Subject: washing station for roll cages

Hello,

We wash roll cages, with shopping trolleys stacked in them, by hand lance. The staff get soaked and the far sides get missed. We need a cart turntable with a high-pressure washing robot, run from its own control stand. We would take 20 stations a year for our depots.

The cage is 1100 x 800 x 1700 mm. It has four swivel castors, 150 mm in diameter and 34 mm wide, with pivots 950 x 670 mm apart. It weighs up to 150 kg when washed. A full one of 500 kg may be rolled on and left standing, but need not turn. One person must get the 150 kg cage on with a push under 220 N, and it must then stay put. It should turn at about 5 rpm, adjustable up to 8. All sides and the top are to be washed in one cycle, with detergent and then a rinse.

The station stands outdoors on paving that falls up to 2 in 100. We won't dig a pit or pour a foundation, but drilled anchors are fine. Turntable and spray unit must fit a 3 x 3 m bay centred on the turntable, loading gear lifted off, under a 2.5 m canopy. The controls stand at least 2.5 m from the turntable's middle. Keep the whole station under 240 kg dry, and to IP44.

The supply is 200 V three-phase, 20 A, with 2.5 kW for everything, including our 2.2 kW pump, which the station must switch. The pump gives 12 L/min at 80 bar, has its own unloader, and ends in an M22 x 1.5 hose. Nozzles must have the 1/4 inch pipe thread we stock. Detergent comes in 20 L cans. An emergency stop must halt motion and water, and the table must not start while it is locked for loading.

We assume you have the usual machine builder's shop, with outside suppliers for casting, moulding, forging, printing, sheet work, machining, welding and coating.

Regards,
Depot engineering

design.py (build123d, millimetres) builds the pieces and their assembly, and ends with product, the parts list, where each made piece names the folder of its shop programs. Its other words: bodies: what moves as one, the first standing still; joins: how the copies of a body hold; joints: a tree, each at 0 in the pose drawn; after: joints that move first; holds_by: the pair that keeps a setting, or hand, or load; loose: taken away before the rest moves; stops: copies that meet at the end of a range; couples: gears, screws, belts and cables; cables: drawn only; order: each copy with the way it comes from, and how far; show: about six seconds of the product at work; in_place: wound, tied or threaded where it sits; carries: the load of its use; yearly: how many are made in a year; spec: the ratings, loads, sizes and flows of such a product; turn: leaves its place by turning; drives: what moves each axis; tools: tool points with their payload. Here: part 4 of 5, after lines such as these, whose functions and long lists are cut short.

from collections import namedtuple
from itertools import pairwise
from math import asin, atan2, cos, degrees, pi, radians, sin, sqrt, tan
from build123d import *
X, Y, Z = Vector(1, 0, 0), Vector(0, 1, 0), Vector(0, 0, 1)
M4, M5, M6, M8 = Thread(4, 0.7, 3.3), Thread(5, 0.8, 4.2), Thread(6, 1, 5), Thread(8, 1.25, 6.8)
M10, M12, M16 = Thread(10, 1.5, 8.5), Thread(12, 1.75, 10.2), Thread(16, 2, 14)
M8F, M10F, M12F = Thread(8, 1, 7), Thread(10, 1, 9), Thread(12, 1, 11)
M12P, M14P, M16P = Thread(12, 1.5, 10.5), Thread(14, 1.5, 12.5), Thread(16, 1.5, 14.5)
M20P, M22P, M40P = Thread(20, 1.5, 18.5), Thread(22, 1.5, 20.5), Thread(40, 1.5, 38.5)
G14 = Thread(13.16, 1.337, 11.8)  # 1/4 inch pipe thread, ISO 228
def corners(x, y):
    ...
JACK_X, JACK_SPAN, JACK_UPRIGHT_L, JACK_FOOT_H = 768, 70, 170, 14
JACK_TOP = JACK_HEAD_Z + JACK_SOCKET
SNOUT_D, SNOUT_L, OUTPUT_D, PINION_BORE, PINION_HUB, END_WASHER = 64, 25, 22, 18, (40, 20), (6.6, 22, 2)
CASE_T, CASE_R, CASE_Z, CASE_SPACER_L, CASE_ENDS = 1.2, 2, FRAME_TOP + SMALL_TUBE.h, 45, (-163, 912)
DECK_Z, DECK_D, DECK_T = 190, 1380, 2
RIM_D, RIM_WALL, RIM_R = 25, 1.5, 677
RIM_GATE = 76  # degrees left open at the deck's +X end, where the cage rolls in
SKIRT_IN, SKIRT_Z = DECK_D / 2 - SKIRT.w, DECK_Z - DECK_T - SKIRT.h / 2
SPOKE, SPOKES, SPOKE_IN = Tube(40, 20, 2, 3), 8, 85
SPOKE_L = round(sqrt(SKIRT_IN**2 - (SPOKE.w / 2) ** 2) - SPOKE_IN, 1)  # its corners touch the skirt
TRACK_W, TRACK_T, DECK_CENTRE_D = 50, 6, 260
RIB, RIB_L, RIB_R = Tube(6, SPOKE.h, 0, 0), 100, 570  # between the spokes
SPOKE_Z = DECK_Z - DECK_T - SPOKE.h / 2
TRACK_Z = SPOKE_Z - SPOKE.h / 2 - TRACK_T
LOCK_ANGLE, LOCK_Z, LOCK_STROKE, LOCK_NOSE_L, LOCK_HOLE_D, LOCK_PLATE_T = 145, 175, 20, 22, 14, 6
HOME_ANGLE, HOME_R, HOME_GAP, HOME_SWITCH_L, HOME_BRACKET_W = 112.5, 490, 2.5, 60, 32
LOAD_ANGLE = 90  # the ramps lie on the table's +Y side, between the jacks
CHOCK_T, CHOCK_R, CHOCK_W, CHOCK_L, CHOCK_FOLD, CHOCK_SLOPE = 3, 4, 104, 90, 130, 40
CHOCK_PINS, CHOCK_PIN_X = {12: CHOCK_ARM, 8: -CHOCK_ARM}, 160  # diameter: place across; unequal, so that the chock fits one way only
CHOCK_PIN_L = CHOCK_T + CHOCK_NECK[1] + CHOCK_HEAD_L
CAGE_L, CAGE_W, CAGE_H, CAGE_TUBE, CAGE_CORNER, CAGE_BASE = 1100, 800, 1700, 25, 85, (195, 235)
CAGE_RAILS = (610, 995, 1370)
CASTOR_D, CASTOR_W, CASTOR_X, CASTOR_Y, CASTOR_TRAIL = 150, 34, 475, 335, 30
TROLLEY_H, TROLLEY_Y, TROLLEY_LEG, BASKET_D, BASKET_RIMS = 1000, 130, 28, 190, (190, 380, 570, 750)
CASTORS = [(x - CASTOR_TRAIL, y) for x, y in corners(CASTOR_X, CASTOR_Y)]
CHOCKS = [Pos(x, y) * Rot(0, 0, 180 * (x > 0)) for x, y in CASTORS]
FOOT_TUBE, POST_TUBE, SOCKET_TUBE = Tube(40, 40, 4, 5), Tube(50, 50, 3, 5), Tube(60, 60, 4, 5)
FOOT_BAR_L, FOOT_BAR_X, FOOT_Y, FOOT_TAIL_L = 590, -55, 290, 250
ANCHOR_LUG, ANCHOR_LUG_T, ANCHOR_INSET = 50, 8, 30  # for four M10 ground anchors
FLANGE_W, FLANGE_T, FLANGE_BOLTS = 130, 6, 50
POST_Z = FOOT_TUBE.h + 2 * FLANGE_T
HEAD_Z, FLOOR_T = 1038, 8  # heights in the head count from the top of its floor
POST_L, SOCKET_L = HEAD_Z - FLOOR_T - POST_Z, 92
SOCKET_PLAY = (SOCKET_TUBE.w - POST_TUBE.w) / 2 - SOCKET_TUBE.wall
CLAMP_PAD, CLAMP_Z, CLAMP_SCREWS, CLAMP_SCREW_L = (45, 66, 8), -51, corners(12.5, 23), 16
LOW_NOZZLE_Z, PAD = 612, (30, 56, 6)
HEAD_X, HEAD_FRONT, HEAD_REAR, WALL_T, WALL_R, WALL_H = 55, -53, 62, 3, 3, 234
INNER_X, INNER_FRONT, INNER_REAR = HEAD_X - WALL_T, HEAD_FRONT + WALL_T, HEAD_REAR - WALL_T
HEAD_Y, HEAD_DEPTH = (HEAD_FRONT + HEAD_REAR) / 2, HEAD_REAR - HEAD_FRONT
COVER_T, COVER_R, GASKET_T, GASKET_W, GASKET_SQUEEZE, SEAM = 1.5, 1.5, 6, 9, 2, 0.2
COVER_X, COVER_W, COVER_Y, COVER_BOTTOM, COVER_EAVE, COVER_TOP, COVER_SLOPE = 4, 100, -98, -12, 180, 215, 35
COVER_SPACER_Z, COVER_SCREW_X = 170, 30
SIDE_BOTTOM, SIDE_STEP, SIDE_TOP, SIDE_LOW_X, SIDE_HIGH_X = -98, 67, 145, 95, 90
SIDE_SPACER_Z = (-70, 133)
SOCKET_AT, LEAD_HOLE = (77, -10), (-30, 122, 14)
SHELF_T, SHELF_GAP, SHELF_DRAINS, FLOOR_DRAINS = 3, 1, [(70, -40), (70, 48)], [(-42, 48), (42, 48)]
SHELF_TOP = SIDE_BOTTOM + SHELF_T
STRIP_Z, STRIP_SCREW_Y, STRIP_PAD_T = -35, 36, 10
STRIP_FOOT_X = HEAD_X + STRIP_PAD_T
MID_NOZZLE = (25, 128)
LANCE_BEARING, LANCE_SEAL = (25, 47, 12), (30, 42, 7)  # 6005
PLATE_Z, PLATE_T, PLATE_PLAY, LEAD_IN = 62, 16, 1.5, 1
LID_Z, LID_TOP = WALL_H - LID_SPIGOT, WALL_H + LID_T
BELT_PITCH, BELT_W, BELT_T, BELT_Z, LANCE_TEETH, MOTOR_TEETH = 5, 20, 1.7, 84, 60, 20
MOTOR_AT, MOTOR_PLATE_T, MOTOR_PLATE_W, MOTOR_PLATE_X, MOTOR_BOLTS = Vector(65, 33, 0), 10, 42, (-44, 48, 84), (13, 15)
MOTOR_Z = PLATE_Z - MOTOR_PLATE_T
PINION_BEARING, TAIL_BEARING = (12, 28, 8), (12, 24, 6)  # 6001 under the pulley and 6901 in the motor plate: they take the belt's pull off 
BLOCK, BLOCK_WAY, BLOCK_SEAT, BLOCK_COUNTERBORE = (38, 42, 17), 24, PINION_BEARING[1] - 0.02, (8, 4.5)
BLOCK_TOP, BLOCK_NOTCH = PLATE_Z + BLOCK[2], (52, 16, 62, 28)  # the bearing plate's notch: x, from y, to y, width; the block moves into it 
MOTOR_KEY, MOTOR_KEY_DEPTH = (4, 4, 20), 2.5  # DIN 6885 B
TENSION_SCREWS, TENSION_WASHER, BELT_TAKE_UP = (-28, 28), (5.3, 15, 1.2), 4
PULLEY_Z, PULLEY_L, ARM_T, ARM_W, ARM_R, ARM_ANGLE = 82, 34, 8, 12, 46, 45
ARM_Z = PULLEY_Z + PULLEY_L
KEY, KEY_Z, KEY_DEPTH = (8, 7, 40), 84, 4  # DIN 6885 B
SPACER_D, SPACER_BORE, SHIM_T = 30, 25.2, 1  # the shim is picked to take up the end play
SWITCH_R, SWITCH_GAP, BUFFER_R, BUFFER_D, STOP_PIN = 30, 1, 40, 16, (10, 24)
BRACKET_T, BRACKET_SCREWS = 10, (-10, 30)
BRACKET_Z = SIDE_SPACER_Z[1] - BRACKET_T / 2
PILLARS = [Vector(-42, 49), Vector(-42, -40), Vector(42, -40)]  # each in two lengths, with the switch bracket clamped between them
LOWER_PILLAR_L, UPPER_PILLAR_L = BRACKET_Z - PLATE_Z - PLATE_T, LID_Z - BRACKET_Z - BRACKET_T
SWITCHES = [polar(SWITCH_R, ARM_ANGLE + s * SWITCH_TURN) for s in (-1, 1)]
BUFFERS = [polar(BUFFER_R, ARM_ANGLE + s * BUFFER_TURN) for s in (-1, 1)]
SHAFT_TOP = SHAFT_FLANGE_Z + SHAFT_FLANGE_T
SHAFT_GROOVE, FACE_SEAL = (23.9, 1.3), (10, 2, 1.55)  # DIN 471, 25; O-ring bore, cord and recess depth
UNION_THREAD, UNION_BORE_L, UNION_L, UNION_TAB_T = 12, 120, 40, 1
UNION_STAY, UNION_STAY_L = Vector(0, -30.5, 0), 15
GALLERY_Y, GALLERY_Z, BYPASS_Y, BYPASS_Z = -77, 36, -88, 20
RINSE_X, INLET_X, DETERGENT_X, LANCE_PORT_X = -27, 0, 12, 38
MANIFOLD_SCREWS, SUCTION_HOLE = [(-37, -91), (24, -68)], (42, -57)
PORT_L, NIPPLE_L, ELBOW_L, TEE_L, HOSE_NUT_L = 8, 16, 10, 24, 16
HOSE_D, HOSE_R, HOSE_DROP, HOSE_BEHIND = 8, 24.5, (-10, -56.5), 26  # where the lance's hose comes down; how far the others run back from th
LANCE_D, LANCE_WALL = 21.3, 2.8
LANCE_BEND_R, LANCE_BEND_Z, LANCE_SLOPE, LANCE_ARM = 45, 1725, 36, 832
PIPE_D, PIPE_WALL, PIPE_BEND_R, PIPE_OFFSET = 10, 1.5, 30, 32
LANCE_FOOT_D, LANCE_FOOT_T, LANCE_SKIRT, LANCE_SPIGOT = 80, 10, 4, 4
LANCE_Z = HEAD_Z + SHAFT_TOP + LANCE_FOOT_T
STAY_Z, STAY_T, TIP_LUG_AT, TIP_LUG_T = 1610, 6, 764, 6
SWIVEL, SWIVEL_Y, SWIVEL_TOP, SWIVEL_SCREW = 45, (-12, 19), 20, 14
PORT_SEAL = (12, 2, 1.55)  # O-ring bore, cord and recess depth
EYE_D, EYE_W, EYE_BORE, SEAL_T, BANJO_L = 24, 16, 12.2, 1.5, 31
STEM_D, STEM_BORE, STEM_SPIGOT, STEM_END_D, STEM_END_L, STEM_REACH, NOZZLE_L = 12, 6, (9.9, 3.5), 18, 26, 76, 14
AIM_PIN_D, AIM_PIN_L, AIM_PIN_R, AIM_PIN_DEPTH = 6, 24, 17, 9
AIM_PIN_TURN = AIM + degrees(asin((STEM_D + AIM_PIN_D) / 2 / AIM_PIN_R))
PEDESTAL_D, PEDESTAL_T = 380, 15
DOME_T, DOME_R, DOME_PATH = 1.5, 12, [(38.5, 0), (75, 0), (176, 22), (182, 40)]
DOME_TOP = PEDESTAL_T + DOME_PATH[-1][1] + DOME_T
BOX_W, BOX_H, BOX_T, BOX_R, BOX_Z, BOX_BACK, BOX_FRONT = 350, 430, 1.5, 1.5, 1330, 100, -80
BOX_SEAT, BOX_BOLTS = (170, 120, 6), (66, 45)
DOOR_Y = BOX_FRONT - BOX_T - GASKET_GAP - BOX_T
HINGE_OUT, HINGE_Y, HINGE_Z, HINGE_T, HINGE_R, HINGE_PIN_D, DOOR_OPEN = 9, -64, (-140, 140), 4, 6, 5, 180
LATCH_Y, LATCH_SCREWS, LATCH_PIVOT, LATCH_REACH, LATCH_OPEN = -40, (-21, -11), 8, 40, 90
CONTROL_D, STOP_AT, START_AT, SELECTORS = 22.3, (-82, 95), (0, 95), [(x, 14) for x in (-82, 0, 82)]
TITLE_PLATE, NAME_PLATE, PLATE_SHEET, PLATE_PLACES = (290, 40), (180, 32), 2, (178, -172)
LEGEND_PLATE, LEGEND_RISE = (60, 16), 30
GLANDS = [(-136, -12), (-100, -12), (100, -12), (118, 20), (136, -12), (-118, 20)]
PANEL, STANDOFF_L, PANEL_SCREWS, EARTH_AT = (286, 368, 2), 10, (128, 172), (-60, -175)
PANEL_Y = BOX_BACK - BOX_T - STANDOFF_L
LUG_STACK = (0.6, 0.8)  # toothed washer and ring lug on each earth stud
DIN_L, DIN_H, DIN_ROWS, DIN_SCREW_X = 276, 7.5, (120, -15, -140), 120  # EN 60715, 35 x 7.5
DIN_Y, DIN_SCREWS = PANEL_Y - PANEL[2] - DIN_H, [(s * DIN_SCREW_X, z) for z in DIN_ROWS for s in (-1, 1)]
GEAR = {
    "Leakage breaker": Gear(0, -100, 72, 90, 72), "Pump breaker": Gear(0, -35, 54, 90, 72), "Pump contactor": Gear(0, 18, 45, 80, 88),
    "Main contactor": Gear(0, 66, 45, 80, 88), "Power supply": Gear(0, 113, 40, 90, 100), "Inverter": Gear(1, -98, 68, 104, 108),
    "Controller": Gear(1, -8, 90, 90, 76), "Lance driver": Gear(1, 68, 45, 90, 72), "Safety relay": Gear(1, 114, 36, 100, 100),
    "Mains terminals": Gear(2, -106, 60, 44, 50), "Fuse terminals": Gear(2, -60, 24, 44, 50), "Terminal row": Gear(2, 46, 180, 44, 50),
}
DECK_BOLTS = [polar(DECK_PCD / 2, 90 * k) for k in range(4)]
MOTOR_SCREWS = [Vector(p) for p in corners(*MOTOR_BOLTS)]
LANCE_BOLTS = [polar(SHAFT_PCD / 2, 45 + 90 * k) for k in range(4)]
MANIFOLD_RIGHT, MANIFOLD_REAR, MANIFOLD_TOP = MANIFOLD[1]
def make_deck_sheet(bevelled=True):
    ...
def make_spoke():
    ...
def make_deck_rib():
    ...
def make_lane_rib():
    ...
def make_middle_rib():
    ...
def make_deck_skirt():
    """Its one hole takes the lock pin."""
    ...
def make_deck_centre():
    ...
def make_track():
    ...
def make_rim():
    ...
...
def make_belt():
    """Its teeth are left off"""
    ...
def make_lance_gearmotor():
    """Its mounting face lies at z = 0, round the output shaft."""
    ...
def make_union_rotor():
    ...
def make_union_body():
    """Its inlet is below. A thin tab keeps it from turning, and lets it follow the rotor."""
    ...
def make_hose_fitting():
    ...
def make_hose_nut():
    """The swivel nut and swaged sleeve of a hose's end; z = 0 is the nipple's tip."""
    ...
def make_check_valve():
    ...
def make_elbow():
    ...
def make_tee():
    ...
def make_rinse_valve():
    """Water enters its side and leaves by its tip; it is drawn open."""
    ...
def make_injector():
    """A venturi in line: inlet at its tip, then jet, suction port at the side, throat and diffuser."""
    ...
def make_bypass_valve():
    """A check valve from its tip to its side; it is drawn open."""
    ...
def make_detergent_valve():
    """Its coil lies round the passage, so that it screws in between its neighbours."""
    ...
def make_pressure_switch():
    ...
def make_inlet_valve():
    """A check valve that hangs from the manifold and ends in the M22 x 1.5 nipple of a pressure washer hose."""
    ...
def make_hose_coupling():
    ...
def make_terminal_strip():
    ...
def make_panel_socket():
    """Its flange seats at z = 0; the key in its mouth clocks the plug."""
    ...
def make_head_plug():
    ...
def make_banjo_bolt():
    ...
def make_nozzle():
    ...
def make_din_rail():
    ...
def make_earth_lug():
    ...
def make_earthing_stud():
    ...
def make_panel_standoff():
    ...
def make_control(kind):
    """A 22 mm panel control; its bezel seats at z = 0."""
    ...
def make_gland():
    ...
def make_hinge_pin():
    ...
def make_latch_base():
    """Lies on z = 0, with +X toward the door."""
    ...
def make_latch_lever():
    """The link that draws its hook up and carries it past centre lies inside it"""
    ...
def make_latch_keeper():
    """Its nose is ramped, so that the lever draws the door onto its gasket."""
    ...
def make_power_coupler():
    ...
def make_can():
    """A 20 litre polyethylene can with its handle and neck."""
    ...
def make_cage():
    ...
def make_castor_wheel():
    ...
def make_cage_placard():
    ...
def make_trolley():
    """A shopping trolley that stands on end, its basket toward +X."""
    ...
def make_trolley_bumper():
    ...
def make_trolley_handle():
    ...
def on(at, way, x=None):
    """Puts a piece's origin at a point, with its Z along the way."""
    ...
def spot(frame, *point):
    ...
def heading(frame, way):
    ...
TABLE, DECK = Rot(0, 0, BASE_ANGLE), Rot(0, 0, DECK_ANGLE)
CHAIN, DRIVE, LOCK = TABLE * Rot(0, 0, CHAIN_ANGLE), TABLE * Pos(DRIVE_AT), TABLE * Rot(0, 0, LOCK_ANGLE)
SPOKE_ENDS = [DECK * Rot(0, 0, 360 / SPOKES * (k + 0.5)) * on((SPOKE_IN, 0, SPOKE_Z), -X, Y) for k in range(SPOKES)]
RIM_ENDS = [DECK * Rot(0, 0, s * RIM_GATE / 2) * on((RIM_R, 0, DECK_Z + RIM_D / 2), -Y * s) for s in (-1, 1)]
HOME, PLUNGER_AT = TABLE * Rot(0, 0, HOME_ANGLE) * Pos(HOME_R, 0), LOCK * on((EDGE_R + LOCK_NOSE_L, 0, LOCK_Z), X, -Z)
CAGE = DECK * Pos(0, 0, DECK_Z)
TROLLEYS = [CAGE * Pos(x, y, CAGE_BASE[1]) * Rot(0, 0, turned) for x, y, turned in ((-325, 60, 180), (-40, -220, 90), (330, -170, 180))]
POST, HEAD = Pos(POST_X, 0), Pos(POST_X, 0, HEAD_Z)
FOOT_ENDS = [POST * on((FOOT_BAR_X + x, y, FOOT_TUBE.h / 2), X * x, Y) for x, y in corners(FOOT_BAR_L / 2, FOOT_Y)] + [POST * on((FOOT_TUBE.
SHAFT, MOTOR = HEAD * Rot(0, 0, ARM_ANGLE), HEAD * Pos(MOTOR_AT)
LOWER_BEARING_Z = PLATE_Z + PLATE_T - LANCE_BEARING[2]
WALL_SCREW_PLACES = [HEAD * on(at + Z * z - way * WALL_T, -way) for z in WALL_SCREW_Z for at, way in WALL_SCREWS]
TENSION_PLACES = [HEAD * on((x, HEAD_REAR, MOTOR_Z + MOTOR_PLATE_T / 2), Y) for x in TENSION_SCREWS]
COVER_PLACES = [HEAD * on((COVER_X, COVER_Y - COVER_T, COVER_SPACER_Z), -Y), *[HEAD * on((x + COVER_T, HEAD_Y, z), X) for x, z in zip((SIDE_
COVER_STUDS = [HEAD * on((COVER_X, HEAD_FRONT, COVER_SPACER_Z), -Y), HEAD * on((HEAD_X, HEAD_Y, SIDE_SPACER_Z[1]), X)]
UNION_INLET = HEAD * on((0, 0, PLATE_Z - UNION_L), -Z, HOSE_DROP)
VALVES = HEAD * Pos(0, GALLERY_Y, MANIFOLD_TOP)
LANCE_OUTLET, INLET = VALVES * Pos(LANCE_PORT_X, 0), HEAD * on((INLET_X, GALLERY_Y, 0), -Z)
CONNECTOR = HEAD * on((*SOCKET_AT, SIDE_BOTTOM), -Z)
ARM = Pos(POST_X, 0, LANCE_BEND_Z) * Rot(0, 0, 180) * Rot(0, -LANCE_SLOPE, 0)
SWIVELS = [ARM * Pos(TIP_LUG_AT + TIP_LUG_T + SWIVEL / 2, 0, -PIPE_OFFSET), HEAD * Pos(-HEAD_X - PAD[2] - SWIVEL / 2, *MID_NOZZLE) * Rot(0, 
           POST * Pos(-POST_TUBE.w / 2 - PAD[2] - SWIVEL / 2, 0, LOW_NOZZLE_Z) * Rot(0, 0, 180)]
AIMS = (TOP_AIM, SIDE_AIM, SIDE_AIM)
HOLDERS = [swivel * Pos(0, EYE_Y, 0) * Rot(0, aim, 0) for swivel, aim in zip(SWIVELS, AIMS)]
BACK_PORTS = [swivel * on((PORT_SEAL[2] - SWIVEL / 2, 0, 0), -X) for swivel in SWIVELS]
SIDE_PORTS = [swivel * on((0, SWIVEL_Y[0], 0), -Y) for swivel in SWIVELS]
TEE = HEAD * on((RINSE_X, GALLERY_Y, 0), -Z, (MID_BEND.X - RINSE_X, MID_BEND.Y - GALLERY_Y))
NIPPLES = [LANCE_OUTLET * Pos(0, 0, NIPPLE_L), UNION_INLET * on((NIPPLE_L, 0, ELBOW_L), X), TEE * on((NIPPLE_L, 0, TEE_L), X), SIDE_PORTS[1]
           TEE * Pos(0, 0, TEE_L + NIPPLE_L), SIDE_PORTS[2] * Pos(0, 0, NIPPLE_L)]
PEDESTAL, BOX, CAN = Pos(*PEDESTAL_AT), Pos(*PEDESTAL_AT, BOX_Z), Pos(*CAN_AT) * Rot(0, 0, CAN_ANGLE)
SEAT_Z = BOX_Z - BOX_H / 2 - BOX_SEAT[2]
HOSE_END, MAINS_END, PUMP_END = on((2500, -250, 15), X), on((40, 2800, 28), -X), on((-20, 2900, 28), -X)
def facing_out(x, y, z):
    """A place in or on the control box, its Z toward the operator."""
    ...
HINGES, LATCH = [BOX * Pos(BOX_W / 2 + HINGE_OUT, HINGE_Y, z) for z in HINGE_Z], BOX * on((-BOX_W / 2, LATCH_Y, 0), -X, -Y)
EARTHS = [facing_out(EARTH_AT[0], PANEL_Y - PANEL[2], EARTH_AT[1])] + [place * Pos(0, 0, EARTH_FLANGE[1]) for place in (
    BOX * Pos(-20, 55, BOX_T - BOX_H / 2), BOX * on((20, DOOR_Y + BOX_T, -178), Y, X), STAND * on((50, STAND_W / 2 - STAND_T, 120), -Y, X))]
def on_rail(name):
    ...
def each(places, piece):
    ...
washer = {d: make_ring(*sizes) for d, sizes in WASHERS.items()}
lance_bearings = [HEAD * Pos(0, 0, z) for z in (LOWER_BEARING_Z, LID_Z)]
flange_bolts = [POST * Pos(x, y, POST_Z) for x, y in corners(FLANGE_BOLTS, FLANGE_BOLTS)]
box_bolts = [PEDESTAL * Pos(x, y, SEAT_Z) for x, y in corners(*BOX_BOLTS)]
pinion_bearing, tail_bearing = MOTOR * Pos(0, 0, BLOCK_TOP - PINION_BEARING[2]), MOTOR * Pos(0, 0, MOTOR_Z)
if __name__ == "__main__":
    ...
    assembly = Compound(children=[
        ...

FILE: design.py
        HOME * on((0, 0, TRACK_Z - HOME_GAP), -Z) * make_inductive_switch(12, HOME_SWITCH_L),  # Home switch-1
        *each([HOME * on((0, 0, CASE_Z), -Z), HOME * Pos(0, 0, CASE_Z + LOCK_PLATE_T)], make_nut(12, thin=True)),  # Home switch nut

        DECK * Pos(0, 0, DECK_Z - DECK_T) * make_deck_sheet(),  # Deck sheet-1
        *each([DECK * place for place in PolarLocations(SPOKE_IN + SPOKE_L / 2, SPOKES, 180 / SPOKES).local_locations], Pos(0, 0, SPOKE_Z) * make_spoke()),  # Spoke
        *each(SPOKE_ENDS, make_tube_plug(SPOKE)),  # Spoke plug
        *each([DECK * place for place in PolarLocations(RIB_R, SPOKES).local_locations], Pos(0, 0, SPOKE_Z) * make_deck_rib()),  # Deck rib
        *each([DECK * Pos(0, 0, SPOKE_Z) * Rot(flip, 0, 0) * Rot(0, 0, end) * Pos(0, CASTOR_Y) for end in (0, 180) for flip in (0, 180)], make_lane_rib()),  # Lane rib
        *each([DECK * Rot(0, 0, end) * Pos(0, CASTOR_Y, SPOKE_Z) for end in (0, 180)], make_middle_rib()),  # Middle rib
        DECK * Pos(0, 0, SKIRT_Z) * make_deck_skirt(),  # Deck skirt-1
        DECK * Pos(0, 0, TRACK_Z) * make_deck_centre(),  # Deck centre-1
        DECK * Pos(0, 0, TRACK_Z) * make_track(),  # Track-1
        DECK * Pos(0, 0, DECK_Z + RIM_D / 2) * Rot(0, 0, RIM_GATE / 2) * make_rim(),  # Rim-1
        *each(RIM_ENDS, make_round_plug(RIM_D, RIM_WALL)),  # Rim plug
        DECK * Pos(0, 0, TRACK_Z) * Rot(0, 0, HOME_ANGLE - LOAD_ANGLE) * make_home_flag(),  # Home flag-1
        *each([DECK * Pos(p + Z * (TRACK_Z + TRACK_T)) for p in DECK_BOLTS], washer[12]),  # Deck washer
        *each([DECK * Pos(p + Z * (TRACK_Z + TRACK_T + WASHERS[12][2])) for p in DECK_BOLTS], make_cap_screw(12, 25)),  # Deck screw
        *each([CAGE * chock for chock in CHOCKS], make_chock()),  # Chock
        *each([CAGE * chock * on((CHOCK_PIN_X, CHOCK_PINS[12], CHOCK_T), -Z) for chock in CHOCKS], make_chock_pin()),  # Chock pin
        *each([CAGE * chock * on((CHOCK_PIN_X, CHOCK_PINS[8], CHOCK_T), -Z) for chock in CHOCKS], make_small_chock_pin()),  # Small chock pin
        CAGE * make_cage(),  # Roll cage-1
        *each([CAGE * on((x, y, CASTOR_D / 2), Y) for x, y in CASTORS], make_castor_wheel()),  # Castor wheel
        CAGE * Pos((CAGE_TUBE - CAGE_L) / 2 - 3.5, 75, CAGE_RAILS[2] + 20) * make_cage_placard(),  # Cage placard-1
        *each(TROLLEYS, make_trolley()),  # Trolley
        *each([trolley * Pos(0, y) for trolley in TROLLEYS[1:2] for y in (-TROLLEY_Y, TROLLEY_Y)], make_trolley_bumper()),  # Trolley bumper
        *each(TROLLEYS[:2], make_trolley_handle()),  # Trolley handle
        *each([POST * Pos(FOOT_BAR_X, y, FOOT_TUBE.h / 2) for y in (-FOOT_Y, FOOT_Y)], make_foot_bar()),  # Foot bar
        POST * Pos(0, 0, FOOT_TUBE.h / 2) * Rot(0, 0, 90) * make_foot_cross(),  # Foot cross-1
        POST * Pos((FOOT_TUBE.w + FOOT_TAIL_L) / 2, 0, FOOT_TUBE.h / 2) * make_foot_tail(),  # Foot tail-1
        *each([POST * Pos(FOOT_BAR_X + x, y) * Rot(0, 0, 180 * (y < 0)) for x, y in corners(FOOT_BAR_L / 2 - ANCHOR_INSET, FOOT_Y + (FOOT_TUBE.w + ANCHOR_LUG) / 2)], make_anchor_lug()),  # Anchor lug
        *each(FOOT_ENDS, make_tube_plug(FOOT_TUBE)),  # Foot plug
        *each([POST * Pos(0, 0, FOOT_TUBE.h + k * FLANGE_T) for k in range(2)], make_post_flange()),  # Post flange
        POST * on((POST_TUBE.w / 2, FLANGE_T / 2, POST_Z), -Y, X) * make_gusset(),  # Gusset-1
        POST * Pos(0, 0, POST_Z) * make_post(),  # Post-1
        *each([POST * on((-POST_TUBE.w / 2, 0, LOW_NOZZLE_Z), -X, -Y), HEAD * on((-HEAD_X, *MID_NOZZLE), -X, -Y)], make_nozzle_pad()),  # Nozzle pad
        *each(flange_bolts, make_bolt(10, 25)),  # Flange bolt
        *each([place * on((0, 0, -2 * FLANGE_T), -Z) for place in flange_bolts], make_nut(10, insert=3)),  # Flange nut
        HEAD * Pos(0, -SOCKET_PLAY, -FLOOR_T - SOCKET_L) * make_head_socket(),  # Head socket-1
        HEAD * on((0, -SOCKET_PLAY - SOCKET_TUBE.h / 2, CLAMP_Z), -Y, X) * make_clamp_pad(),  # Clamp pad-1
        *each([HEAD * on((x, -POST_TUBE.h / 2 - CLAMP_SCREW_L, CLAMP_Z + z), -Y) for x, z in CLAMP_SCREWS], make_bolt(8, CLAMP_SCREW_L)),  # Clamp screw
        HEAD * Pos(0, 0, -FLOOR_T) * make_head_floor(),  # Head floor-1
        HEAD * make_head_housing(),  # Head housing-1
        HEAD * on((INNER_X, 0, 0), X, Y) * make_side_plate(),  # Side plate-1
        HEAD * on((HEAD_X, HEAD_Y, STRIP_Z), X, Y) * make_terminal_pad(),  # Terminal pad-1
        HEAD * Pos(0, 0, SIDE_BOTTOM) * make_connector_shelf(),  # Connector shelf-1
        *each(COVER_STUDS, make_revolved([(0, 0), (M5.d / 2, 0), (M5.d / 2, 10, 0.5), (0, 10)])),  # Cover stud
        HEAD * on((INNER_X, *LEAD_HOLE[:2]), X) * make_grommet(),  # Grommet-1
        HEAD * Pos(0, 0, PLATE_Z) * make_bearing_plate(),  # Bearing plate-1
        HEAD * Pos(0, 0, LID_Z) * make_head_lid(),  # Head lid-1
        *each([HEAD * on(p + Z * LID_Z, -Z) for p in PILLARS], make_spacer_stud(UPPER_PILLAR_L, M6, 10)),  # Upper pillar
        *each([HEAD * on(p + Z * BRACKET_Z, -Z) for p in PILLARS], make_spacer_stud(LOWER_PILLAR_L, M6, 20)),  # Lower pillar
        *each([HEAD * on(p + Z * PLATE_Z, -Z) for p in PILLARS], make_countersunk_screw(6, 25)),  # Pillar screw
        *each(WALL_SCREW_PLACES, make_button_screw(5, 12)),  # Wall screw
        *each(lance_bearings, make_ring(LANCE_BEARING[0], 32, LANCE_BEARING[2])),  # Lance bearing inner
        *each(lance_bearings, make_ring(32.5, *LANCE_BEARING[1:])),  # Lance bearing outer
        HEAD * on((0, 0, LID_TOP), -Z) * make_lip_seal(*LANCE_SEAL),  # Lance seal-1
        SHAFT * Pos(0, 0, PLATE_Z) * make_lance_shaft(),  # Lance shaft-1
        SHAFT * Pos(LANCE_BEARING[0] / 2 - KEY_DEPTH, 0, KEY_Z + KEY[2] / 2) * make_key(KEY),  # Shaft key-1
        SHAFT * Pos(0, 0, LOWER_BEARING_Z - 1.25) * make_circlip(SHAFT_GROOVE[0], 30, 1.2),  # Shaft circlip-1
        SHAFT * Pos(0, 0, PLATE_Z + PLATE_T) * make_short_spacer(),  # Short spacer-1
        SHAFT * Pos(0, 0, PULLEY_Z) * make_lance_pulley(),  # Lance pulley-1
        SHAFT * Pos(0, 0, ARM_Z) * make_stop_arm(),  # Stop arm-1
        SHAFT * Pos(0, 0, PULLEY_Z - SHIM_T) * make_ring(25, 35, SHIM_T),  # Shim-1
        SHAFT * Pos(0, 0, ARM_Z + ARM_T) * make_long_spacer(),  # Long spacer-1
        HEAD * Pos(0, 0, MOTOR_Z) * make_motor_plate(),  # Motor plate-1
        MOTOR * Pos(0, 0, MOTOR_Z) * make_lance_gearmotor(),  # Lance gearmotor-1
        MOTOR * Pos(0, 0, MOTOR_Z) * make_lance_motor_shaft(),  # Lance motor shaft-1
        MOTOR * Pos(0, 0, PLATE_Z) * make_bearing_block(),  # Bearing block-1
        tail_bearing * make_ring(TAIL_BEARING[0], 15.8, TAIL_BEARING[2]),  # Tail bearing inner-1
        tail_bearing * make_ring(16.3, *TAIL_BEARING[1:]),  # Tail bearing outer-1
        pinion_bearing * make_ring(PINION_BEARING[0], 17.1, PINION_BEARING[2]),  # Pinion bearing inner-1
        pinion_bearing * make_ring(17.6, *PINION_BEARING[1:]),  # Pinion bearing outer-1
        *each([MOTOR * Pos(p + Z * (BLOCK_TOP - BLOCK_COUNTERBORE[1])) for p in MOTOR_SCREWS], make_cap_screw(4, 30)),  # Motor screw
        MOTOR * Pos(PINION_BEARING[0] / 2 - MOTOR_KEY_DEPTH, 0, BELT_Z + MOTOR_KEY[2] / 2) * make_key(MOTOR_KEY),  # Motor key-1
        MOTOR * Pos(0, 0, BELT_Z) * make_motor_pulley(),  # Motor pulley-1
        MOTOR * on((-12, 0, BELT_Z + BELT_W / 2), -X) * make_set_screw(4, 6),  # Pulley screw-1
        *each(TENSION_PLACES, make_ring(*TENSION_WASHER)),  # Tension washer
        *each([place * Pos(0, 0, TENSION_WASHER[2]) for place in TENSION_PLACES], make_bolt(5, 12)),  # Tension bolt
        HEAD * Rot(0, 0, degrees(atan2(MOTOR_AT.Y, MOTOR_AT.X))) * Pos(0, 0, BELT_Z) * make_belt(),  # Belt-1
        HEAD * Pos(0, 0, BRACKET_Z) * make_switch_bracket(),  # Switch bracket-1
        *each([HEAD * on((x, HEAD_REAR, SIDE_SPACER_Z[1]), Y) for x in BRACKET_SCREWS], make_button_screw(5, 10)),  # Bracket screw
        *each([HEAD * Pos(p + Z * (ARM_Z + ARM_T + SWITCH_GAP)) for p in SWITCHES], make_inductive_switch(8, 30)),  # Limit switch
        *each([HEAD * Pos(p + Z * (BRACKET_Z + BRACKET_T)) for p in SWITCHES], make_nut(8, thin=True)),  # Limit switch nut
        *each([HEAD * on(p + Z * (BRACKET_Z + BRACKET_T), -Z) for p in BUFFERS], make_dowel(*STOP_PIN)),  # Stop pin
        *each([HEAD * on(p + Z * BRACKET_Z, -Z) for p in BUFFERS], make_ring(STOP_PIN[0] - 0.5, BUFFER_D, STOP_PIN[1] - BRACKET_T)),  # Buffer
        HEAD * Pos(0, 0, PLATE_Z) * make_union_rotor(),  # Union rotor-1
        HEAD * Pos(0, 0, PLATE_Z) * make_union_body(),  # Union body-1
        HEAD * on(UNION_STAY + Z * PLATE_Z, -Z) * make_spacer_stud(UNION_STAY_L),  # Union stay-1
        HEAD * on(UNION_STAY + Z * (PLATE_Z - UNION_STAY_L - UNION_TAB_T), -Z) * make_bolt(5, 8),  # Stay bolt-1
        HEAD * make_manifold(),  # Manifold-1
        *each([HEAD * on((x, y, -FLOOR_T), -Z) for x, y in MANIFOLD_SCREWS], make_cap_screw(5, 16)),  # Manifold screw
        *each([*[HEAD * on((x, MANIFOLD_REAR, BYPASS_Z), Y) for x in (RINSE_X, LANCE_PORT_X)], SIDE_PORTS[0], *BACK_PORTS[1:]], make_set_screw(10, 7)),  # Gallery plug
        VALVES * Pos(RINSE_X, 0) * make_rinse_valve(),  # Rinse valve-1
        HEAD * on((MANIFOLD_RIGHT, GALLERY_Y, GALLERY_Z), X, Z) * make_injector(),  # Injector-1
        HEAD * on((MANIFOLD_RIGHT, BYPASS_Y, BYPASS_Z), X, Y) * make_bypass_valve(),  # Bypass check valve-1
        VALVES * Pos(DETERGENT_X, 0) * make_check_valve(),  # Detergent check valve-1
        VALVES * Pos(DETERGENT_X, 0, 26) * make_detergent_valve(),  # Detergent valve-1
        HEAD * on((RINSE_X, MANIFOLD_REAR, GALLERY_Z), Y, X) * make_pressure_switch(),  # Pressure switch-1
        *each([LANCE_OUTLET, *SIDE_PORTS[1:]], make_hose_fitting()),  # Hose fitting
        UNION_INLET * make_elbow(),  # Hose elbow-1
        TEE * make_tee(),  # Hose tee-1
        *each(NIPPLES, make_hose_nut()),  # Hose nut
        INLET * make_inlet_valve(),  # Inlet valve-1
        *each([INLET * Pos(0, 0, 114), HOSE_END * on((0, 0, 34), -Z)], make_hose_coupling()),  # Hose coupling
        HEAD * on((0, HEAD_FRONT, 0), -Y, X) * make_front_gasket(),  # Front gasket-1
        COVER_STUDS[0] * make_spacer_stud(HEAD_FRONT - COVER_Y, stud=0),  # Front spacer-1
        HEAD * make_front_cover(),  # Front cover-1
        *each([HEAD * on((COVER_X + s * COVER_SCREW_X, COVER_Y - COVER_T, -FLOOR_T / 2), -Y) for s in (-1, 1)], make_button_screw(4, 8)),  # Cover edge screw
        HEAD * on((HEAD_X, HEAD_Y, SHELF_TOP), X, Y) * make_side_gasket(),  # Side gasket-1
        HEAD * on((STRIP_FOOT_X, HEAD_Y, SIDE_SPACER_Z[0]), X) * make_spacer_stud(SIDE_LOW_X - STRIP_FOOT_X),  # Terminal spacer-1
        COVER_STUDS[1] * make_spacer_stud(SIDE_HIGH_X - HEAD_X, stud=0),  # Pulley spacer-1
        HEAD * on((STRIP_FOOT_X, HEAD_Y, STRIP_Z), X, Y) * make_terminal_strip(),  # Terminal strip-1
        *each([HEAD * on((STRIP_FOOT_X + 5, HEAD_Y + s * STRIP_SCREW_Y, STRIP_Z), X) for s in (-1, 1)], make_button_screw(4, 10)),  # Strip screw
        HEAD * make_terminal_cover(),  # Terminal cover-1
        HEAD * make_pulley_cover(),  # Pulley cover-1
        *each(COVER_PLACES, washer[5]),  # Sealing washer
        *each([place * Pos(0, 0, WASHERS[5][2]) for place in COVER_PLACES], make_button_screw(5, 10)),  # Cover screw
        CONNECTOR * make_panel_socket(),  # Head connector-1
        CONNECTOR * on((0, 0, -SHELF_T), -Z) * make_gland_nut(),  # Connector nut-1
        CONNECTOR * make_head_plug(),  # Head plug-1
        HEAD * Pos(0, 0, SHAFT_TOP - FACE_SEAL[2] / 2) * make_o_ring(*FACE_SEAL[:2]),  # Face seal-1
        HEAD * Pos(0, 0, SHAFT_TOP) * make_lance_foot(),  # Lance foot-1
        HEAD * on((-LANCE_FOOT_D / 2, 0, SHAFT_TOP + LANCE_FOOT_T / 2), -X) * make_set_screw(5, 5),  # Lance plug screw-1
        *each([HEAD * Pos(p + Z * (SHAFT_TOP + LANCE_FOOT_T)) for p in LANCE_BOLTS], make_cap_screw(5, 16)),  # Lance screw
        POST * Pos(0, 0, LANCE_Z) * make_lance_tube(),  # Lance tube-1
        POST * Pos(-PIPE_OFFSET, 0, LANCE_Z) * make_lance_pipe(),  # Lance pipe-1
        POST * Pos(0, 0, STAY_Z) * make_pipe_stay(),  # Pipe stay-1
        ARM * on((TIP_LUG_AT, 0, 0), X, Y) * make_tip_lug(),  # Tip lug-1
        ARM * on((LANCE_ARM, 0, 0), X) * make_round_plug(LANCE_D, LANCE_WALL),  # Lance cap-1
        BACK_PORTS[0] * Pos(0, 0, PORT_SEAL[2] / 2) * make_o_ring(*PORT_SEAL[:2]),  # Port seal-1
        *each(SWIVELS, make_swivel_block()),  # Swivel block
        *each([swivel * on((SWIVEL / 2, 0, s * SWIVEL_SCREW), X) for swivel in SWIVELS for s in (-1, 1)], make_cap_screw(5, 50)),  # Swivel screw
        *each([swivel * Rot(0, aim + s * AIM_PIN_TURN, 0) * on((AIM_PIN_R, SWIVEL_Y[1] - AIM_PIN_DEPTH, 0), Y) for swivel, aim in zip(SWIVELS, AIMS) for s in (-1, 1)], make_dowel(AIM_PIN_D, AIM_PIN_L)),  # Aim pin
        *each([holder * on((0, s * EYE_W / 2, 0), Y * s) for s in (-1, 1) for holder in HOLDERS], make_ring(12.2, 19, SEAL_T)),  # Bonded seal
        *each([holder * on((0, EYE_W / 2 + SEAL_T, 0), Y, X) for holder in HOLDERS], make_banjo_bolt()),  # Banjo bolt
        *each([holder * Rot(-90, 0, 0) for holder in HOLDERS], make_nozzle_eye()),  # Nozzle eye
        *each([holder * Rot(0, 90, 0) for holder in HOLDERS], make_nozzle_stem()),  # Nozzle stem
        *each([holder * on((STEM_REACH, 0, 0), X, Z) for holder in HOLDERS], make_nozzle()),  # Nozzle
        PEDESTAL * make_pedestal_plate(),  # Pedestal plate-1
        PEDESTAL * on((0, 0, DOME_TOP - DOME_T), -Z) * make_pedestal_dome(),  # Pedestal dome-1
        PEDESTAL * Pos(0, 0, PEDESTAL_T) * make_column(),  # Column-1
        *each([PEDESTAL * Pos(0, 0, DOME_TOP), PEDESTAL * on((0, 0, SEAT_Z), -Z)], make_collar()),  # Collar
        PEDESTAL * Pos(0, 0, SEAT_Z) * make_box_seat(),  # Box seat-1
        BOX * make_box_body(),  # Box body-1
        *each([place * on((0, 0, 0), -Z) for place in box_bolts], make_cap_screw(8, 16)),  # Box screw
        *each([place * Pos(0, 0, BOX_SEAT[2] + BOX_T) for place in box_bolts], make_nut(8)),  # Box nut
        facing_out(0, BOX_FRONT, 0) * make_box_frame(),  # Box frame-1
        *each([hinge * Pos(0, 0, -HINGE_T) for hinge in HINGES], make_box_lug()),  # Box lug
        *each([LATCH * on((along, 0, -BOX_T), -Z) for along in LATCH_SCREWS], make_clinch_nut(4, 5.4, 7.9)),  # Latch nut
        *each([facing_out(x, BOX_BACK - BOX_T, z) for x, z in corners(*PANEL_SCREWS)], make_panel_standoff()),  # Panel standoff
        facing_out(0, PANEL_Y, 0) * make_mounting_panel(),  # Mounting panel-1
        *each([facing_out(x, PANEL_Y - PANEL[2], z) for x, z in corners(*PANEL_SCREWS)], make_button_screw(5, 8)),  # Panel screw
        EARTHS[0] * on((0, 0, -PANEL[2]), -Z) * make_cap_screw(5, 12),  # Earth stud-1
        *each(EARTHS[1:], make_earthing_stud()),  # Weld stud
        *each(EARTHS, make_ring(5.3, 10, LUG_STACK[0])),  # Earth washer
        *each([place * Pos(0, 0, LUG_STACK[0]) for place in EARTHS], make_earth_lug()),  # Earth lug
        *each([place * Pos(0, 0, sum(LUG_STACK)) for place in EARTHS], make_nut(5)),  # Earth nut
        *each([BOX * on((x, PANEL_Y, z), Y) for x, z in DIN_SCREWS], make_clinch_nut(4, 5.4, 7.9)),  # Rail nut
        *each([facing_out(0, PANEL_Y - PANEL[2], z) for z in DIN_ROWS], make_din_rail()),  # DIN rail
        *each([facing_out(x, PANEL_Y - PANEL[2] - 1, z) for x, z in DIN_SCREWS], make_button_screw(4, 6)),  # Rail screw
        on_rail("Leakage breaker"),  # Leakage breaker-1
        on_rail("Pump breaker"),  # Pump breaker-1
        on_rail("Pump contactor"),  # Pump contactor-1
        on_rail("Main contactor"),  # Main contactor-1
        on_rail("Power supply"),  # Power supply-1
        on_rail("Inverter"),  # Inverter-1
        on_rail("Controller"),  # Controller-1
        on_rail("Lance driver"),  # Lance driver-1
        on_rail("Safety relay"),  # Safety relay-1
        on_rail("Mains terminals"),  # Mains terminals-1
        on_rail("Fuse terminals"),  # Fuse terminals-1
        on_rail("Terminal row"),  # Terminal row-1
        *each([BOX * on((x, y, -BOX_H / 2), -Z) for x, y in GLANDS], make_gland()),  # Gland
        *each([BOX * Pos(x, y, BOX_T - BOX_H / 2) for x, y in GLANDS], make_gland_nut()),  # Gland nut
        facing_out(0, BOX_FRONT - BOX_T + GASKET_SQUEEZE / 2, 0) * make_door_gasket(),  # Door gasket-1
        BOX * make_door(),  # Door-1
        *each(HINGES, washer[5]),  # Hinge washer
        *each([hinge * Pos(0, 0, WASHERS[5][2]) for hinge in HINGES], make_door_lug()),  # Door lug
        *each([hinge * Pos(0, 0, WASHERS[5][2] + HINGE_T + 0.3) for hinge in HINGES], make_hinge_pin()),  # Hinge pin
        LATCH * make_latch_base(),  # Latch base-1
        LATCH * make_latch_lever(),  # Latch lever-1
        LATCH * make_latch_keeper(),  # Latch keeper-1
        *each([LATCH * Pos(along, 0, 4) for along in LATCH_SCREWS], make_button_screw(4, 8)),  # Latch screw
        facing_out(0, DOOR_Y, PLATE_PLACES[0]) * make_title_plate(),  # Title plate-1
        facing_out(0, DOOR_Y, PLATE_PLACES[1]) * make_name_plate(),  # Name plate-1
        *each([facing_out(x, DOOR_Y, z + LEGEND_RISE) for x, z in [STOP_AT, START_AT, *SELECTORS]], make_legend_plate()),  # Legend plate
        facing_out(STOP_AT[0], DOOR_Y, STOP_AT[1]) * make_control("mushroom"),  # Stop button-1
        facing_out(START_AT[0], DOOR_Y, START_AT[1]) * make_control("button"),  # Start button-1
        *each([facing_out(x, DOOR_Y, z) for x, z in SELECTORS], make_control("selector")),  # Selector
        *each([BOX * on((x, DOOR_Y + BOX_T, z), Y) for x, z in [STOP_AT, START_AT, *SELECTORS]], make_ring(M22P.d, 29, 6)),  # Control nut
        MAINS_END * make_power_coupler(),  # Mains plug-1
        PUMP_END * make_power_coupler(),  # Pump socket-1
        CAN * make_can(),  # Detergent can-1
        CAN * Pos(-70, 0, 8) * make_revolved([(0, 0), (12, 0, 2), (12, 36, 4), (3.5, 36), (3.5, 50), (0, 50)]),  # Suction filter-1
    ])


# ================================================================ the product
def n(name, count=1, first=1):
    return [f"{name}-{k}" for k in range(first, first + count)]


def one(*names):
    return [f"{name}-1" for name in names]


def made(material, finish, *names):
    return {name: {"folder": name.lower().replace(" ", "_"), "material": material, "finish": finish} for name in names}


def standard(size, *names, material=None):
    return {name: {"bought": size, "material": material or STAINLESS, "finish": STEEL} for name in names}


def bought(what, grams, finish, material=None, threads=(), **more):
    return {"bought": what, "grams": grams, "finish": finish, **({"material": material} if material else {}), **({"threads": list(threads)} if threads else {}), **more}


def male(thread, z0, z1):
    return {"male": True, "d": thread.d, "pitch": thread.pitch, "from": [0, 0, z0], "to": [0, 0, z1]}

def branch(z):
    return male(M12P, 0, 0) | {"from": [7, 0, z], "to": [NIPPLE_L, 0, z]}


def female(thread, start, end):
    start, end = (p if isinstance(p, tuple) else (0, 0, p) for p in (start, end))
    return {"male": False, "d": thread.d, "pitch": thread.pitch, "from": list(start), "to": list(end)}


def joined(how, firsts, seconds):
    """Pairs two lists of copies; a list of one is joined to all of the other."""
    count = max(len(firsts), len(seconds))
    return [[firsts[k * len(firsts) // count], seconds[k * len(seconds) // count], how] for k in range(count)]


def put(names, way=Z, travel=60):
    return {"put": names if isinstance(names, list) else [names], "from": list(way), "travel": travel}


def put_each(names, ways, travel):
    return [put(name, way, travel) for name, way in zip(names, ways)]


def aside(name, steps, way=Z, travel=60):
    """Builds a group on the bench, and puts it in."""
    return [{"group": name, "steps": steps}, put(f"@{name}", way, travel)]


def laid(d, frame, points, finish="black rubber", radius=None, on_door=0):
    """A cable in straight runs, with a bend at each corner; on_door: how many of its first points go with the door."""
    points, radius = [spot(frame, Vector(p)) for p in points], radius or 3.4 * d
    ways = [(b - a).normalized() for a, b in pairwise(points)]
    through = [(0, points[0], ways[0])]
    for k, (corner, (before, after)) in enumerate(zip(points[1:], pairwise(ways)), 1):
        back = radius * tan(radians(before.get_angle(after)) / 2)
        through += [(k, corner - before * back, before), (k, corner + after * back, after)]
    through.append((len(ways), points[-1], ways[-1]))
    through = [through[0]] + [b for a, b in pairwise(through) if (b[1] - a[1]).length > 0.5]
    return {"d": d, "finish": finish, "through": [["door" if k < on_door else "base", list(at), list(way)] for k, at, way in through]}


def hose(k, *corners):
    """One of the three hoses of the head, from nut to nut."""
    start, end = (spot(nipple, 0, 0, HOSE_NUT_L) - HEAD.position for nipple in NIPPLES[2 * k:2 * k + 2])
    return laid(HOSE_D, HEAD, [start, *corners, end], STEEL, HOSE_R)


def draped(d, points, start, end, finish="black rubber", inside=()):
    """A cable that hangs, and lies on the floor; inside: the run that leads up to its first point."""
    points = [Vector(p) for p in points]
    ways = [start, *[((b - a).normalized() + (c - b).normalized()) for a, b, c in zip(points, points[1:], points[2:])], end]
    ways = [Vector(way.X, way.Y, 0 if at.Z < d else way.Z).normalized() for at, way in zip(points, ways)]
    return {"d": d, "finish": finish, "through": [*inside, *[["base", list(at), list(way)] for at, way in zip(points, ways)]]}


def from_gland(k, d, points, end, inside=None):
    """A cable through a gland and away; it starts on the terminals over that gland, or with the run given."""
    (gx, gy), gear = GLANDS[k], GEAR["Mains terminals" if GLANDS[k][0] < 0 else "Terminal row"]
    x, y, z = max(min(gx, gear.x + gear.w / 2 - 6), gear.x - gear.w / 2 + 6), DIN_Y - 0.75 * gear.d, DIN_ROWS[2] - gear.h / 2 + 4
    run = laid(d, BOX, [*(inside or [(x, y, z), (gx, gy, z)]), (gx, gy, -BOX_H / 2)])
    return draped(d, [spot(BOX, gx, gy, -BOX_H / 2 - 40), *points], -Z, end, inside=run["through"])


def terminal(name, side, along):
    """A point on a device's upper (1) or lower (-1) face, and the height of the lane that runs past it."""
    gear = GEAR[name]
    return gear.x + along, DIN_ROWS[gear.row] + side * gear.h / 2, (188, 56, -93)[gear.row + (side < 0)]


def panel_wire(k, start, end, finish="black plastic"):
    (x0, z0, lane0), (x1, z1, lane1), y = terminal(*start), terminal(*end), DIN_Y - 6 - 3.2 * (k % 10)
    edge = 156 if x0 + x1 > 0 else -156
    round_about = [(edge, y, lane0), (edge, y, lane1)] * (lane0 != lane1)
    return laid(3, BOX, [(x0, y, z0), (x0, y, lane0), *round_about, (x1, y, lane1), (x1, y, z1)], finish)


def door_wire(k, at, name, along):
    """One of the two leads from a control to a device: along the door to its hinge side, and down and up a loop that lets it open."""
    (x, z, lane), y, run, over = terminal(name, 1, along), DOOR_Y + 16 + 2.6 * k, at[1] - 35, 45 + 2.4 * k
    return laid(2.4, BOX, [(at[0], y, at[1] - 10), (at[0], y, run), (110, y, run), (110, y, -165), (162, y, -165), (162, y, over), (162, 30, over), (x, 30, over), (x, 30, z)], "blue plastic", on_door=3)


def earth_wire(k, *points):
    return laid(3, EARTHS[k], [(16, 0, 3), *points], "green plastic")


STAINLESS, STEEL, BLUE, CREAM, WHITE = "stainless steel 304", "stainless steel", "#1244b4 paint", "#e0e1d6 paint", "#f0f0ea paint"
HARD_STAINLESS = "stainless steel 420"  # hardened, for bearing rings
BRASS, BLACK, GREY, RUBBER = "brass", "black plastic", "light grey plastic", "black rubber"
LOAD = "roll cage 1100 x 800 x 1700 with its load of shopping trolleys"
TABLE_MOTOR = "three-phase motor 200 W 200 V 4-pole IP66 with worm gear 60:1, 25 rpm, and built-in torque limiter set to 30 N m"
LANCE_MOTOR = "DC motor 24 V 40 W IP65 with worm gear and through output shaft, 15 rpm, 10 N m"
PLUNGER = "index plunger M20x1.5 with rest position and position sensor 24 V, pin 10, stroke 20"
DRAW_LATCH = "over-centre draw latch with key lock, 80 long, 1 kN, stainless"
UNION = "rotary union G1/4, 200 bar, water"
ROLLER = "polyurethane wheel 75 x 40 with sealed stainless ball bearings"
TX, TY, OUTWARD = heading(TABLE, X), heading(TABLE, Y), heading(LOCK, X)
NOZZLES = ("top nozzle", "middle nozzle", "low nozzle")
RIBS = n("Deck rib", SPOKES) + n("Lane rib", 4) + n("Middle rib", 2)
STRIP_X, STRIP_TOP, ALONG_CHAIN = STRIP_FOOT_X + 10, STRIP_Z + 11, heading(CHAIN, X)
MAINS_RUN = [(274, 2930, 800), (225, 2915, 590), (175, 2880, 400), (140, 2820, 110), spot(MAINS_END, 0, 0, -40) + Z * 4, MAINS_END.position]
ROW_BOTTOM = BOX_Z + DIN_ROWS[2] - GEAR["Terminal row"].h / 2


def nozzle_steps(k):
    """Plug, pins, seals, holder and banjo bolt on swivel block k."""
    side, plugged = heading(SWIVELS[k - 1], Y), (SIDE_PORTS if k == 1 else BACK_PORTS)[k - 1]
    holder = [put(f"Nozzle eye-{k}"), put(f"Nozzle stem-{k}", heading(HOLDERS[k - 1], X), 10), put(f"Nozzle-{k}", heading(HOLDERS[k - 1], X), 15)]
    inlet = put("Port seal-1", heading(BACK_PORTS[0], Z), 10) if k == 1 else put(f"Hose fitting-{k}", -side, 12)
    return [put(f"Swivel block-{k}"), put(f"Gallery plug-{k + 2}", heading(plugged, Z), 12), inlet, put(n("Aim pin", 2, 2 * k - 1), side, 12), put(f"Bonded seal-{k}", side, 20),
            *aside(f"holder {k}", holder, side, 25), put(f"Bonded seal-{k + 3}", side, 10), put(f"Banjo bolt-{k}", side, 35)]


def hose_nuts(*numbers):
    return [put(f"Hose nut-{k}", heading(NIPPLES[k - 1], Z), 12) for k in numbers]


def earth_steps(k):
    return [put(f"Earth {name}-{k}", heading(EARTHS[k - 1], Z), 15) for name in ("washer", "lug", "nut")]


def chock_steps(k):
    """A chock goes in from the cage's side, up to its wheel, and drops into its slots."""
    path = [Z * (CHOCK_PIN_L - CHOCK_T + 0.5), heading(CAGE * CHOCKS[k], X) * 55, heading(CAGE, Y) * 130 * CASTORS[k][1] / CASTOR_Y, Z * 40, heading(CAGE, Y) * 200 * CASTORS[k][1] / CASTOR_Y]
    pieces = [put(f"Chock-{k + 1}"), put([f"Chock pin-{k + 1}", f"Small chock pin-{k + 1}"], -Z, 10)]
    return [{"group": f"chock {k + 1}", "steps": pieces}, {"put": [f"@chock {k + 1}"], "path": [list(move) for move in path]}]


product = {
    "name": "Cart turntable and high-pressure washing robot",
    "yearly": 20,
    "pieces": {
        **made(STAINLESS, STEEL, "Long rail", "Cross rail", "Outrigger", "Drive arm", "Foot lug", "Spindle plate", "Roller ring", "Roller fork", "Roller guard", "Jack upright", "Jack bridge",
               "Drive stand", "Lock bracket", "Jack head", "Tommy bar", "Spindle", "Hub", "Inner spacer", "Outer spacer", "Deck sprocket", "Drive hood", "Hood leg",
               "Case post", "Chain case", "Case lid", "Case hatch", "Fork gusset", "Ring gusset", "Home bracket", "Ramp arm", "Ramp post", "Ramp ledge", "Ramp seat",
               "Deck sheet", "Spoke", "Deck rib", "Lane rib", "Middle rib", "Deck skirt",
               "Deck centre", "Track", "Rim", "Home flag", "Chock", "Chock pin", "Small chock pin", "Foot bar", "Foot cross", "Foot tail", "Anchor lug", "Post flange", "Gusset", "Lance shaft", "Short spacer",
               "Long spacer", "Stop arm", "Motor plate", "Switch bracket", "Lance foot", "Lance tube", "Lance pipe", "Pipe stay", "Tip lug", "Nozzle eye", "Nozzle stem"),
        **made("mild steel S235", BLUE, "Post", "Nozzle pad", "Head socket", "Clamp pad", "Head floor", "Head housing", "Side plate", "Terminal pad", "Connector shelf"),
        **made("steel DC01", BLUE, "Front cover", "Terminal cover", "Pulley cover"),
        **made("aluminium 6061-T6", BLUE, "Head lid"),
        **made("aluminium 6061-T6", "aluminium", "Bearing plate", "Bearing block"),
        **made("aluminium 5052-H32", "aluminium", "Ramp"),
        **made(STAINLESS, "blackened steel", "Swivel block"),
        **made("acetal (POM)", BLACK, "Chain guide"),
        **made("brass C360", BRASS, "Manifold"),
        **made("phosphor bronze", "bronze", "Jack bush"),
        **made("foam", RUBBER, "Front gasket", "Side gasket", "Door gasket"),  # closed-cell EPDM
        **made("mild steel S235", WHITE, "Pedestal plate", "Column", "Collar", "Box seat"),
        **made("steel DC01", WHITE, "Pedestal dome"),
        **made("steel DC01", CREAM, "Box body", "Box frame", "Door"),
        **made("mild steel S235", CREAM, "Box lug", "Door lug"),
        **made("galvanised steel DX51D", "zinc steel", "Mounting panel"),
        **made("acrylic", "white plastic", "Title plate", "Name plate", "Legend plate"),
        **standard("ISO4762 M12x70", "Axle screw"), **standard("ISO4762 M12x25", "Deck screw"), **standard("ISO4762 M10x25", "Spindle screw"),
        **standard("ISO4762 M8x20", "Sprocket screw"), **standard("ISO4762 M8x30", "Gearbox screw"), **standard("ISO4762 M8x16", "Box screw"),
        **standard("ISO4762 M5x50", "Swivel screw"), **standard("ISO4762 M5x16", "Manifold screw", "Lance screw"), **standard("ISO4762 M5x12", "Earth stud"),
        **standard("ISO4017 M10x25", "Flange bolt"), **standard("ISO4017 M8x16", "Clamp screw"), **standard("ISO4017 M5x12", "Tension bolt"), **standard("ISO4017 M5x8", "Stay bolt"),
        **standard("ISO7380 M5x12", "Wall screw", "Guide screw"), **standard("ISO7380 M5x10", "Cover screw", "Case screw", "Bracket screw"), **standard("ISO7380 M5x8", "Panel screw"),
        **standard("ISO7380 M4x10", "Strip screw"), **standard("ISO7380 M4x8", "Cover edge screw", "Latch screw"), **standard("ISO7380 M4x6", "Rail screw", "Hood screw"), **standard("ISO4762 M4x30", "Motor screw"),
        **standard("ISO7380 M6x16", "End screw"), **standard("ISO10642 M6x25", "Pillar screw"), **standard("ISO10642 M5x16", "Ramp screw"),
        **standard("ISO4026 M5x5", "Lance plug screw"), **standard("ISO4026 M4x6", "Pulley screw"),
        **standard("ISO4035 M16", "Foot nut"), **standard("ISO4035 M20x1.5", "Lock nut"), **standard("ISO4035 M12x1", "Home switch nut"), **standard("ISO4035 M8x1", "Limit switch nut"),
        **standard("ISO7040 M12", "Axle nut"), **standard("ISO7040 M10", "Flange nut"), **standard("ISO7040 M8", "Gearbox nut"), **standard("ISO7040 M5", "Ramp nut"),
        **standard("ISO4032 M16", "Lug nut"), **standard("ISO4032 M8", "Box nut"), **standard("ISO4032 M5", "Case nut", "Earth nut"),
        **standard("ISO7089 M12", "Deck washer"), **standard("ISO7089 M10", "Spindle washer"), **standard("ISO7089 M8", "Gearbox washer"), **standard("ISO2338 10x24", "Stop pin"),
        **standard("CLINCH M4", "Rail nut", "Latch nut"), **standard("BEARING 6005", "Lance bearing inner", "Lance bearing outer", material=HARD_STAINLESS),
        **standard("BEARING 6001", "Pinion bearing inner", "Pinion bearing outer", material=HARD_STAINLESS),
        **standard("BEARING 6901", "Tail bearing inner", "Tail bearing outer", material=HARD_STAINLESS),
        "Face seal": {"bought": "ORING 10x2", "material": "rubber NBR"},
        "Port seal": {"bought": "ORING 12x2", "material": "rubber NBR"},
        **{name: {"bought": "NYLON M5", "material": "PA6", "finish": GREY} for name in ("Sealing washer", "Hinge washer")},
        "Tension washer": bought("large washer ISO 7093, M5", 1.5, STEEL, STAINLESS),
        "Aim pin": bought("hardened dowel pin ISO 8734, 6 x 24", 5, STEEL, "stainless steel 420"),
        "Shim": bought("shim ring DIN 988, 25 x 35 x 1", 4, STEEL, STAINLESS),
        "End washer": bought("extra large washer ISO 7094, M6", 5.5, STEEL, STAINLESS),
        "Hinge pin": bought("round head grooved pin ISO 8746, 5 x 10", 2.5, STEEL, STAINLESS),
        "Latch base": bought(DRAW_LATCH, 20, STEEL, STAINLESS),
        "Latch lever": bought(DRAW_LATCH, 30, STEEL, STAINLESS),
        "Latch keeper": bought("weld-on keeper for a draw latch", 6, STEEL, STAINLESS),
        "Panel standoff": bought("tapped weld stud ISO 13918 IT, M5 x 10", 2, STEEL, STAINLESS, [female(M5, STANDOFF_L, 2.5)]),
        "Cover stud": bought("weld stud M5 x 10", 1.5, STEEL, STAINLESS, [male(M5, 0, 10)]),
        "Weld stud": bought("earthing weld stud M5 x 10, flange 12", 2.5, STEEL, STAINLESS, [male(M5, 0, 10)]),
        "Grommet": bought("rubber grommet, hole 14, wall 3, bore 10", 1, RUBBER, "rubber EPDM"),
        **{name: bought("gland lock nut M20x1.5", 6, STEEL, "brass C360", [female(M20P, 0, 4)]) for name in ("Gland nut", "Connector nut")},
        "Rail plug": bought("ribbed tube end plug 50 x 30", 8, GREY, "TPE"),
        "Spoke plug": bought("ribbed tube end plug 40 x 20", 4, GREY, "TPE"),
        "Foot plug": bought("ribbed tube end plug 40 x 40", 8, GREY, "TPE"),
        "Lance cap": bought("tube end plug 21.3", 3, "white plastic", "TPE"),
        "Rim plug": bought("tube end plug 25", 3, GREY, "TPE"),
        "Ramp arm plug": bought("ribbed tube end plug 30 x 30", 5, GREY, "TPE"),
        "Levelling foot": bought("levelling foot M16 x 100, base 50, stainless", 305, STEEL, STAINLESS, [male(M16, 26, 126)]),
        "Jack screw": bought("swivel levelling foot M16, base 60, stainless, stem cut to 302", 620, STEEL, STAINLESS, [male(M16, JACK_FOOT_H, JACK_TOP)]),
        "Roller": bought(ROLLER, 210, "#8a3a1c plastic", "TPU"),
        "Roller sleeve": bought(ROLLER, 40, STEEL, STAINLESS),
        "Hub seal": bought("shaft lip seal 50 x 68 x 8", 25, RUBBER, "rubber NBR"),
        "Hub bearing inner": bought("ball bearing 6208-2RS, 40 x 80 x 18", 130, STEEL, "stainless steel 420"),
        "Hub bearing outer": bought("ball bearing 6208-2RS, 40 x 80 x 18", 240, STEEL, "stainless steel 420"),
        "Hub circlip": bought("circlip DIN 472, 80 x 2.5", 22, STEEL, "stainless spring steel 301", flexible=True),
        "Spindle nut": bought("self-locking bearing nut M40x1.5", 85, STEEL, STAINLESS, [female(M40P, 0, 9)]),
        "Hub cap": bought("bore end cap 80 x 10", 35, RUBBER, "rubber NBR"),
        "Table gearmotor": bought(TABLE_MOTOR, 7200, "#3a3d55 paint"),
        "Table motor shaft": bought(TABLE_MOTOR, 480, STEEL, STAINLESS, [female(M6, 0.5 - PINION_HUB[1], 16.5 - PINION_HUB[1])]),
        "Torque limiter": bought(TABLE_MOTOR, 290, STEEL, STAINLESS),
        "Drive sprocket": bought("sprocket 08B-1 with hub, 15 teeth, bore 18 with keyway, stainless", 240, STEEL, STAINLESS),
        "Chain": bought("roller chain 08B-1 stainless, 180 links", 1600, STEEL, STAINLESS),
        "Lock body": bought(PLUNGER, 130, STEEL, STAINLESS, [male(M20P, 0, -LOCK_NOSE_L)]),
        "Lock pin": bought(PLUNGER, 70, BLACK),
        "Home switch": bought("inductive proximity switch M12, 24 V PNP, 4 mm, factor 1, IP67", 30, STEEL, None, [male(M12F, 0, HOME_SWITCH_L)]),
        "Roll cage": bought(LOAD, 48000, "#c4c5c0 paint", prop=True),
        "Castor wheel": bought(LOAD, 600, "#2c3460 plastic", prop=True),
        "Cage placard": bought(LOAD, 300, "#dcdcd0 plastic", prop=True),
        "Trolley": bought(LOAD, 8000, "#2e3032 plastic", prop=True),
        "Trolley bumper": bought(LOAD, 150, "#c0381e plastic", prop=True),
        "Trolley handle": bought(LOAD, 500, "#c0381e plastic", prop=True),
        "Lance seal": bought("shaft lip seal 30 x 42 x 7", 8, RUBBER, "rubber NBR"),
        "Shaft key": bought("parallel key DIN 6885 B 8 x 7 x 40", 18, STEEL, STAINLESS),
        "Motor key": bought("parallel key DIN 6885 B 4 x 4 x 20", 2.5, STEEL, STAINLESS),
        "Shaft circlip": bought("circlip DIN 471, 25 x 1.2", 2, STEEL, "stainless spring steel 301", flexible=True),
        "Lance pulley": bought("timing pulley 5MGT, 60 teeth, bore 25 with keyway", 420, "aluminium", "aluminium 6061-T6"),
        "Motor pulley": bought("timing pulley 5MGT, 20 teeth, bore 12 with keyway", 50, "aluminium", "aluminium 6061-T6", [female(M4, (-13, 0, BELT_W / 2), (-6, 0, BELT_W / 2))]),
        "Belt": bought("timing belt 360-5MGT-20", 28, RUBBER, "rubber CR"),
        "Lance gearmotor": bought(LANCE_MOTOR, 620, "zinc steel", None, [female(M4, (x, y, 0), (x, y, -10)) for x, y in corners(*MOTOR_BOLTS)]),
        "Lance motor shaft": bought(LANCE_MOTOR, 80, STEEL, STAINLESS),
        "Limit switch": bought("inductive proximity switch M8, 24 V PNP, 2 mm, factor 1, IP67", 12, STEEL, None, [male(M8F, 0, 30)]),
        "Buffer": bought("rubber bush 9.5 x 16 x 14", 2, RUBBER, "rubber NR"),
        "Union rotor": bought(UNION, 40, STEEL, STAINLESS, [male(G14, 0, 10)]),
        "Union body": bought(UNION, 120, BRASS, "brass CW617N", [female(M10F, -UNION_L, PORT_L - UNION_L)]),
        "Gallery plug": bought("sealing plug DIN 906 M10x1", 3, BRASS, "brass C360", [male(M10F, 0, -7)]),
        "Rinse valve": bought("cartridge solenoid valve M16x1.5, 24 V 10 W, normally closed, 120 bar, water, IP65", 170, BLACK, None, [male(M16P, 0, -9)]),
        "Injector": bought("venturi injector cartridge M12x1, jet 0.5, throat 0.9, 120 bar", 20, BRASS, "brass C360", [male(M12F, 0, -7.5)]),
        "Bypass check valve": bought("check valve cartridge M12x1, 120 bar", 12, BRASS, "brass C360", [male(M12F, 0, -7.5)]),
        "Detergent check valve": bought("check valve M10x1, 120 bar", 30, BRASS, "brass C360", [male(M10F, 0, -7.5), female(M10F, 26, 26 - PORT_L)]),
        "Detergent valve": bought("solenoid valve 24 V 4 W, normally closed, M10x1 to 6 mm tube, IP65", 75, BLACK, None, [male(M10F, 0, -7.5)]),
        "Pressure switch": bought("pressure switch M10x1, 24 V, 150 bar, IP65", 55, STEEL, None, [male(M10F, 0, -7.5)]),
        "Hose fitting": bought("straight hose adapter M10x1 to M12x1.5, 200 bar", 18, STEEL, STAINLESS, [male(M10F, 0, -7.5), male(M12P, 7, NIPPLE_L)]),
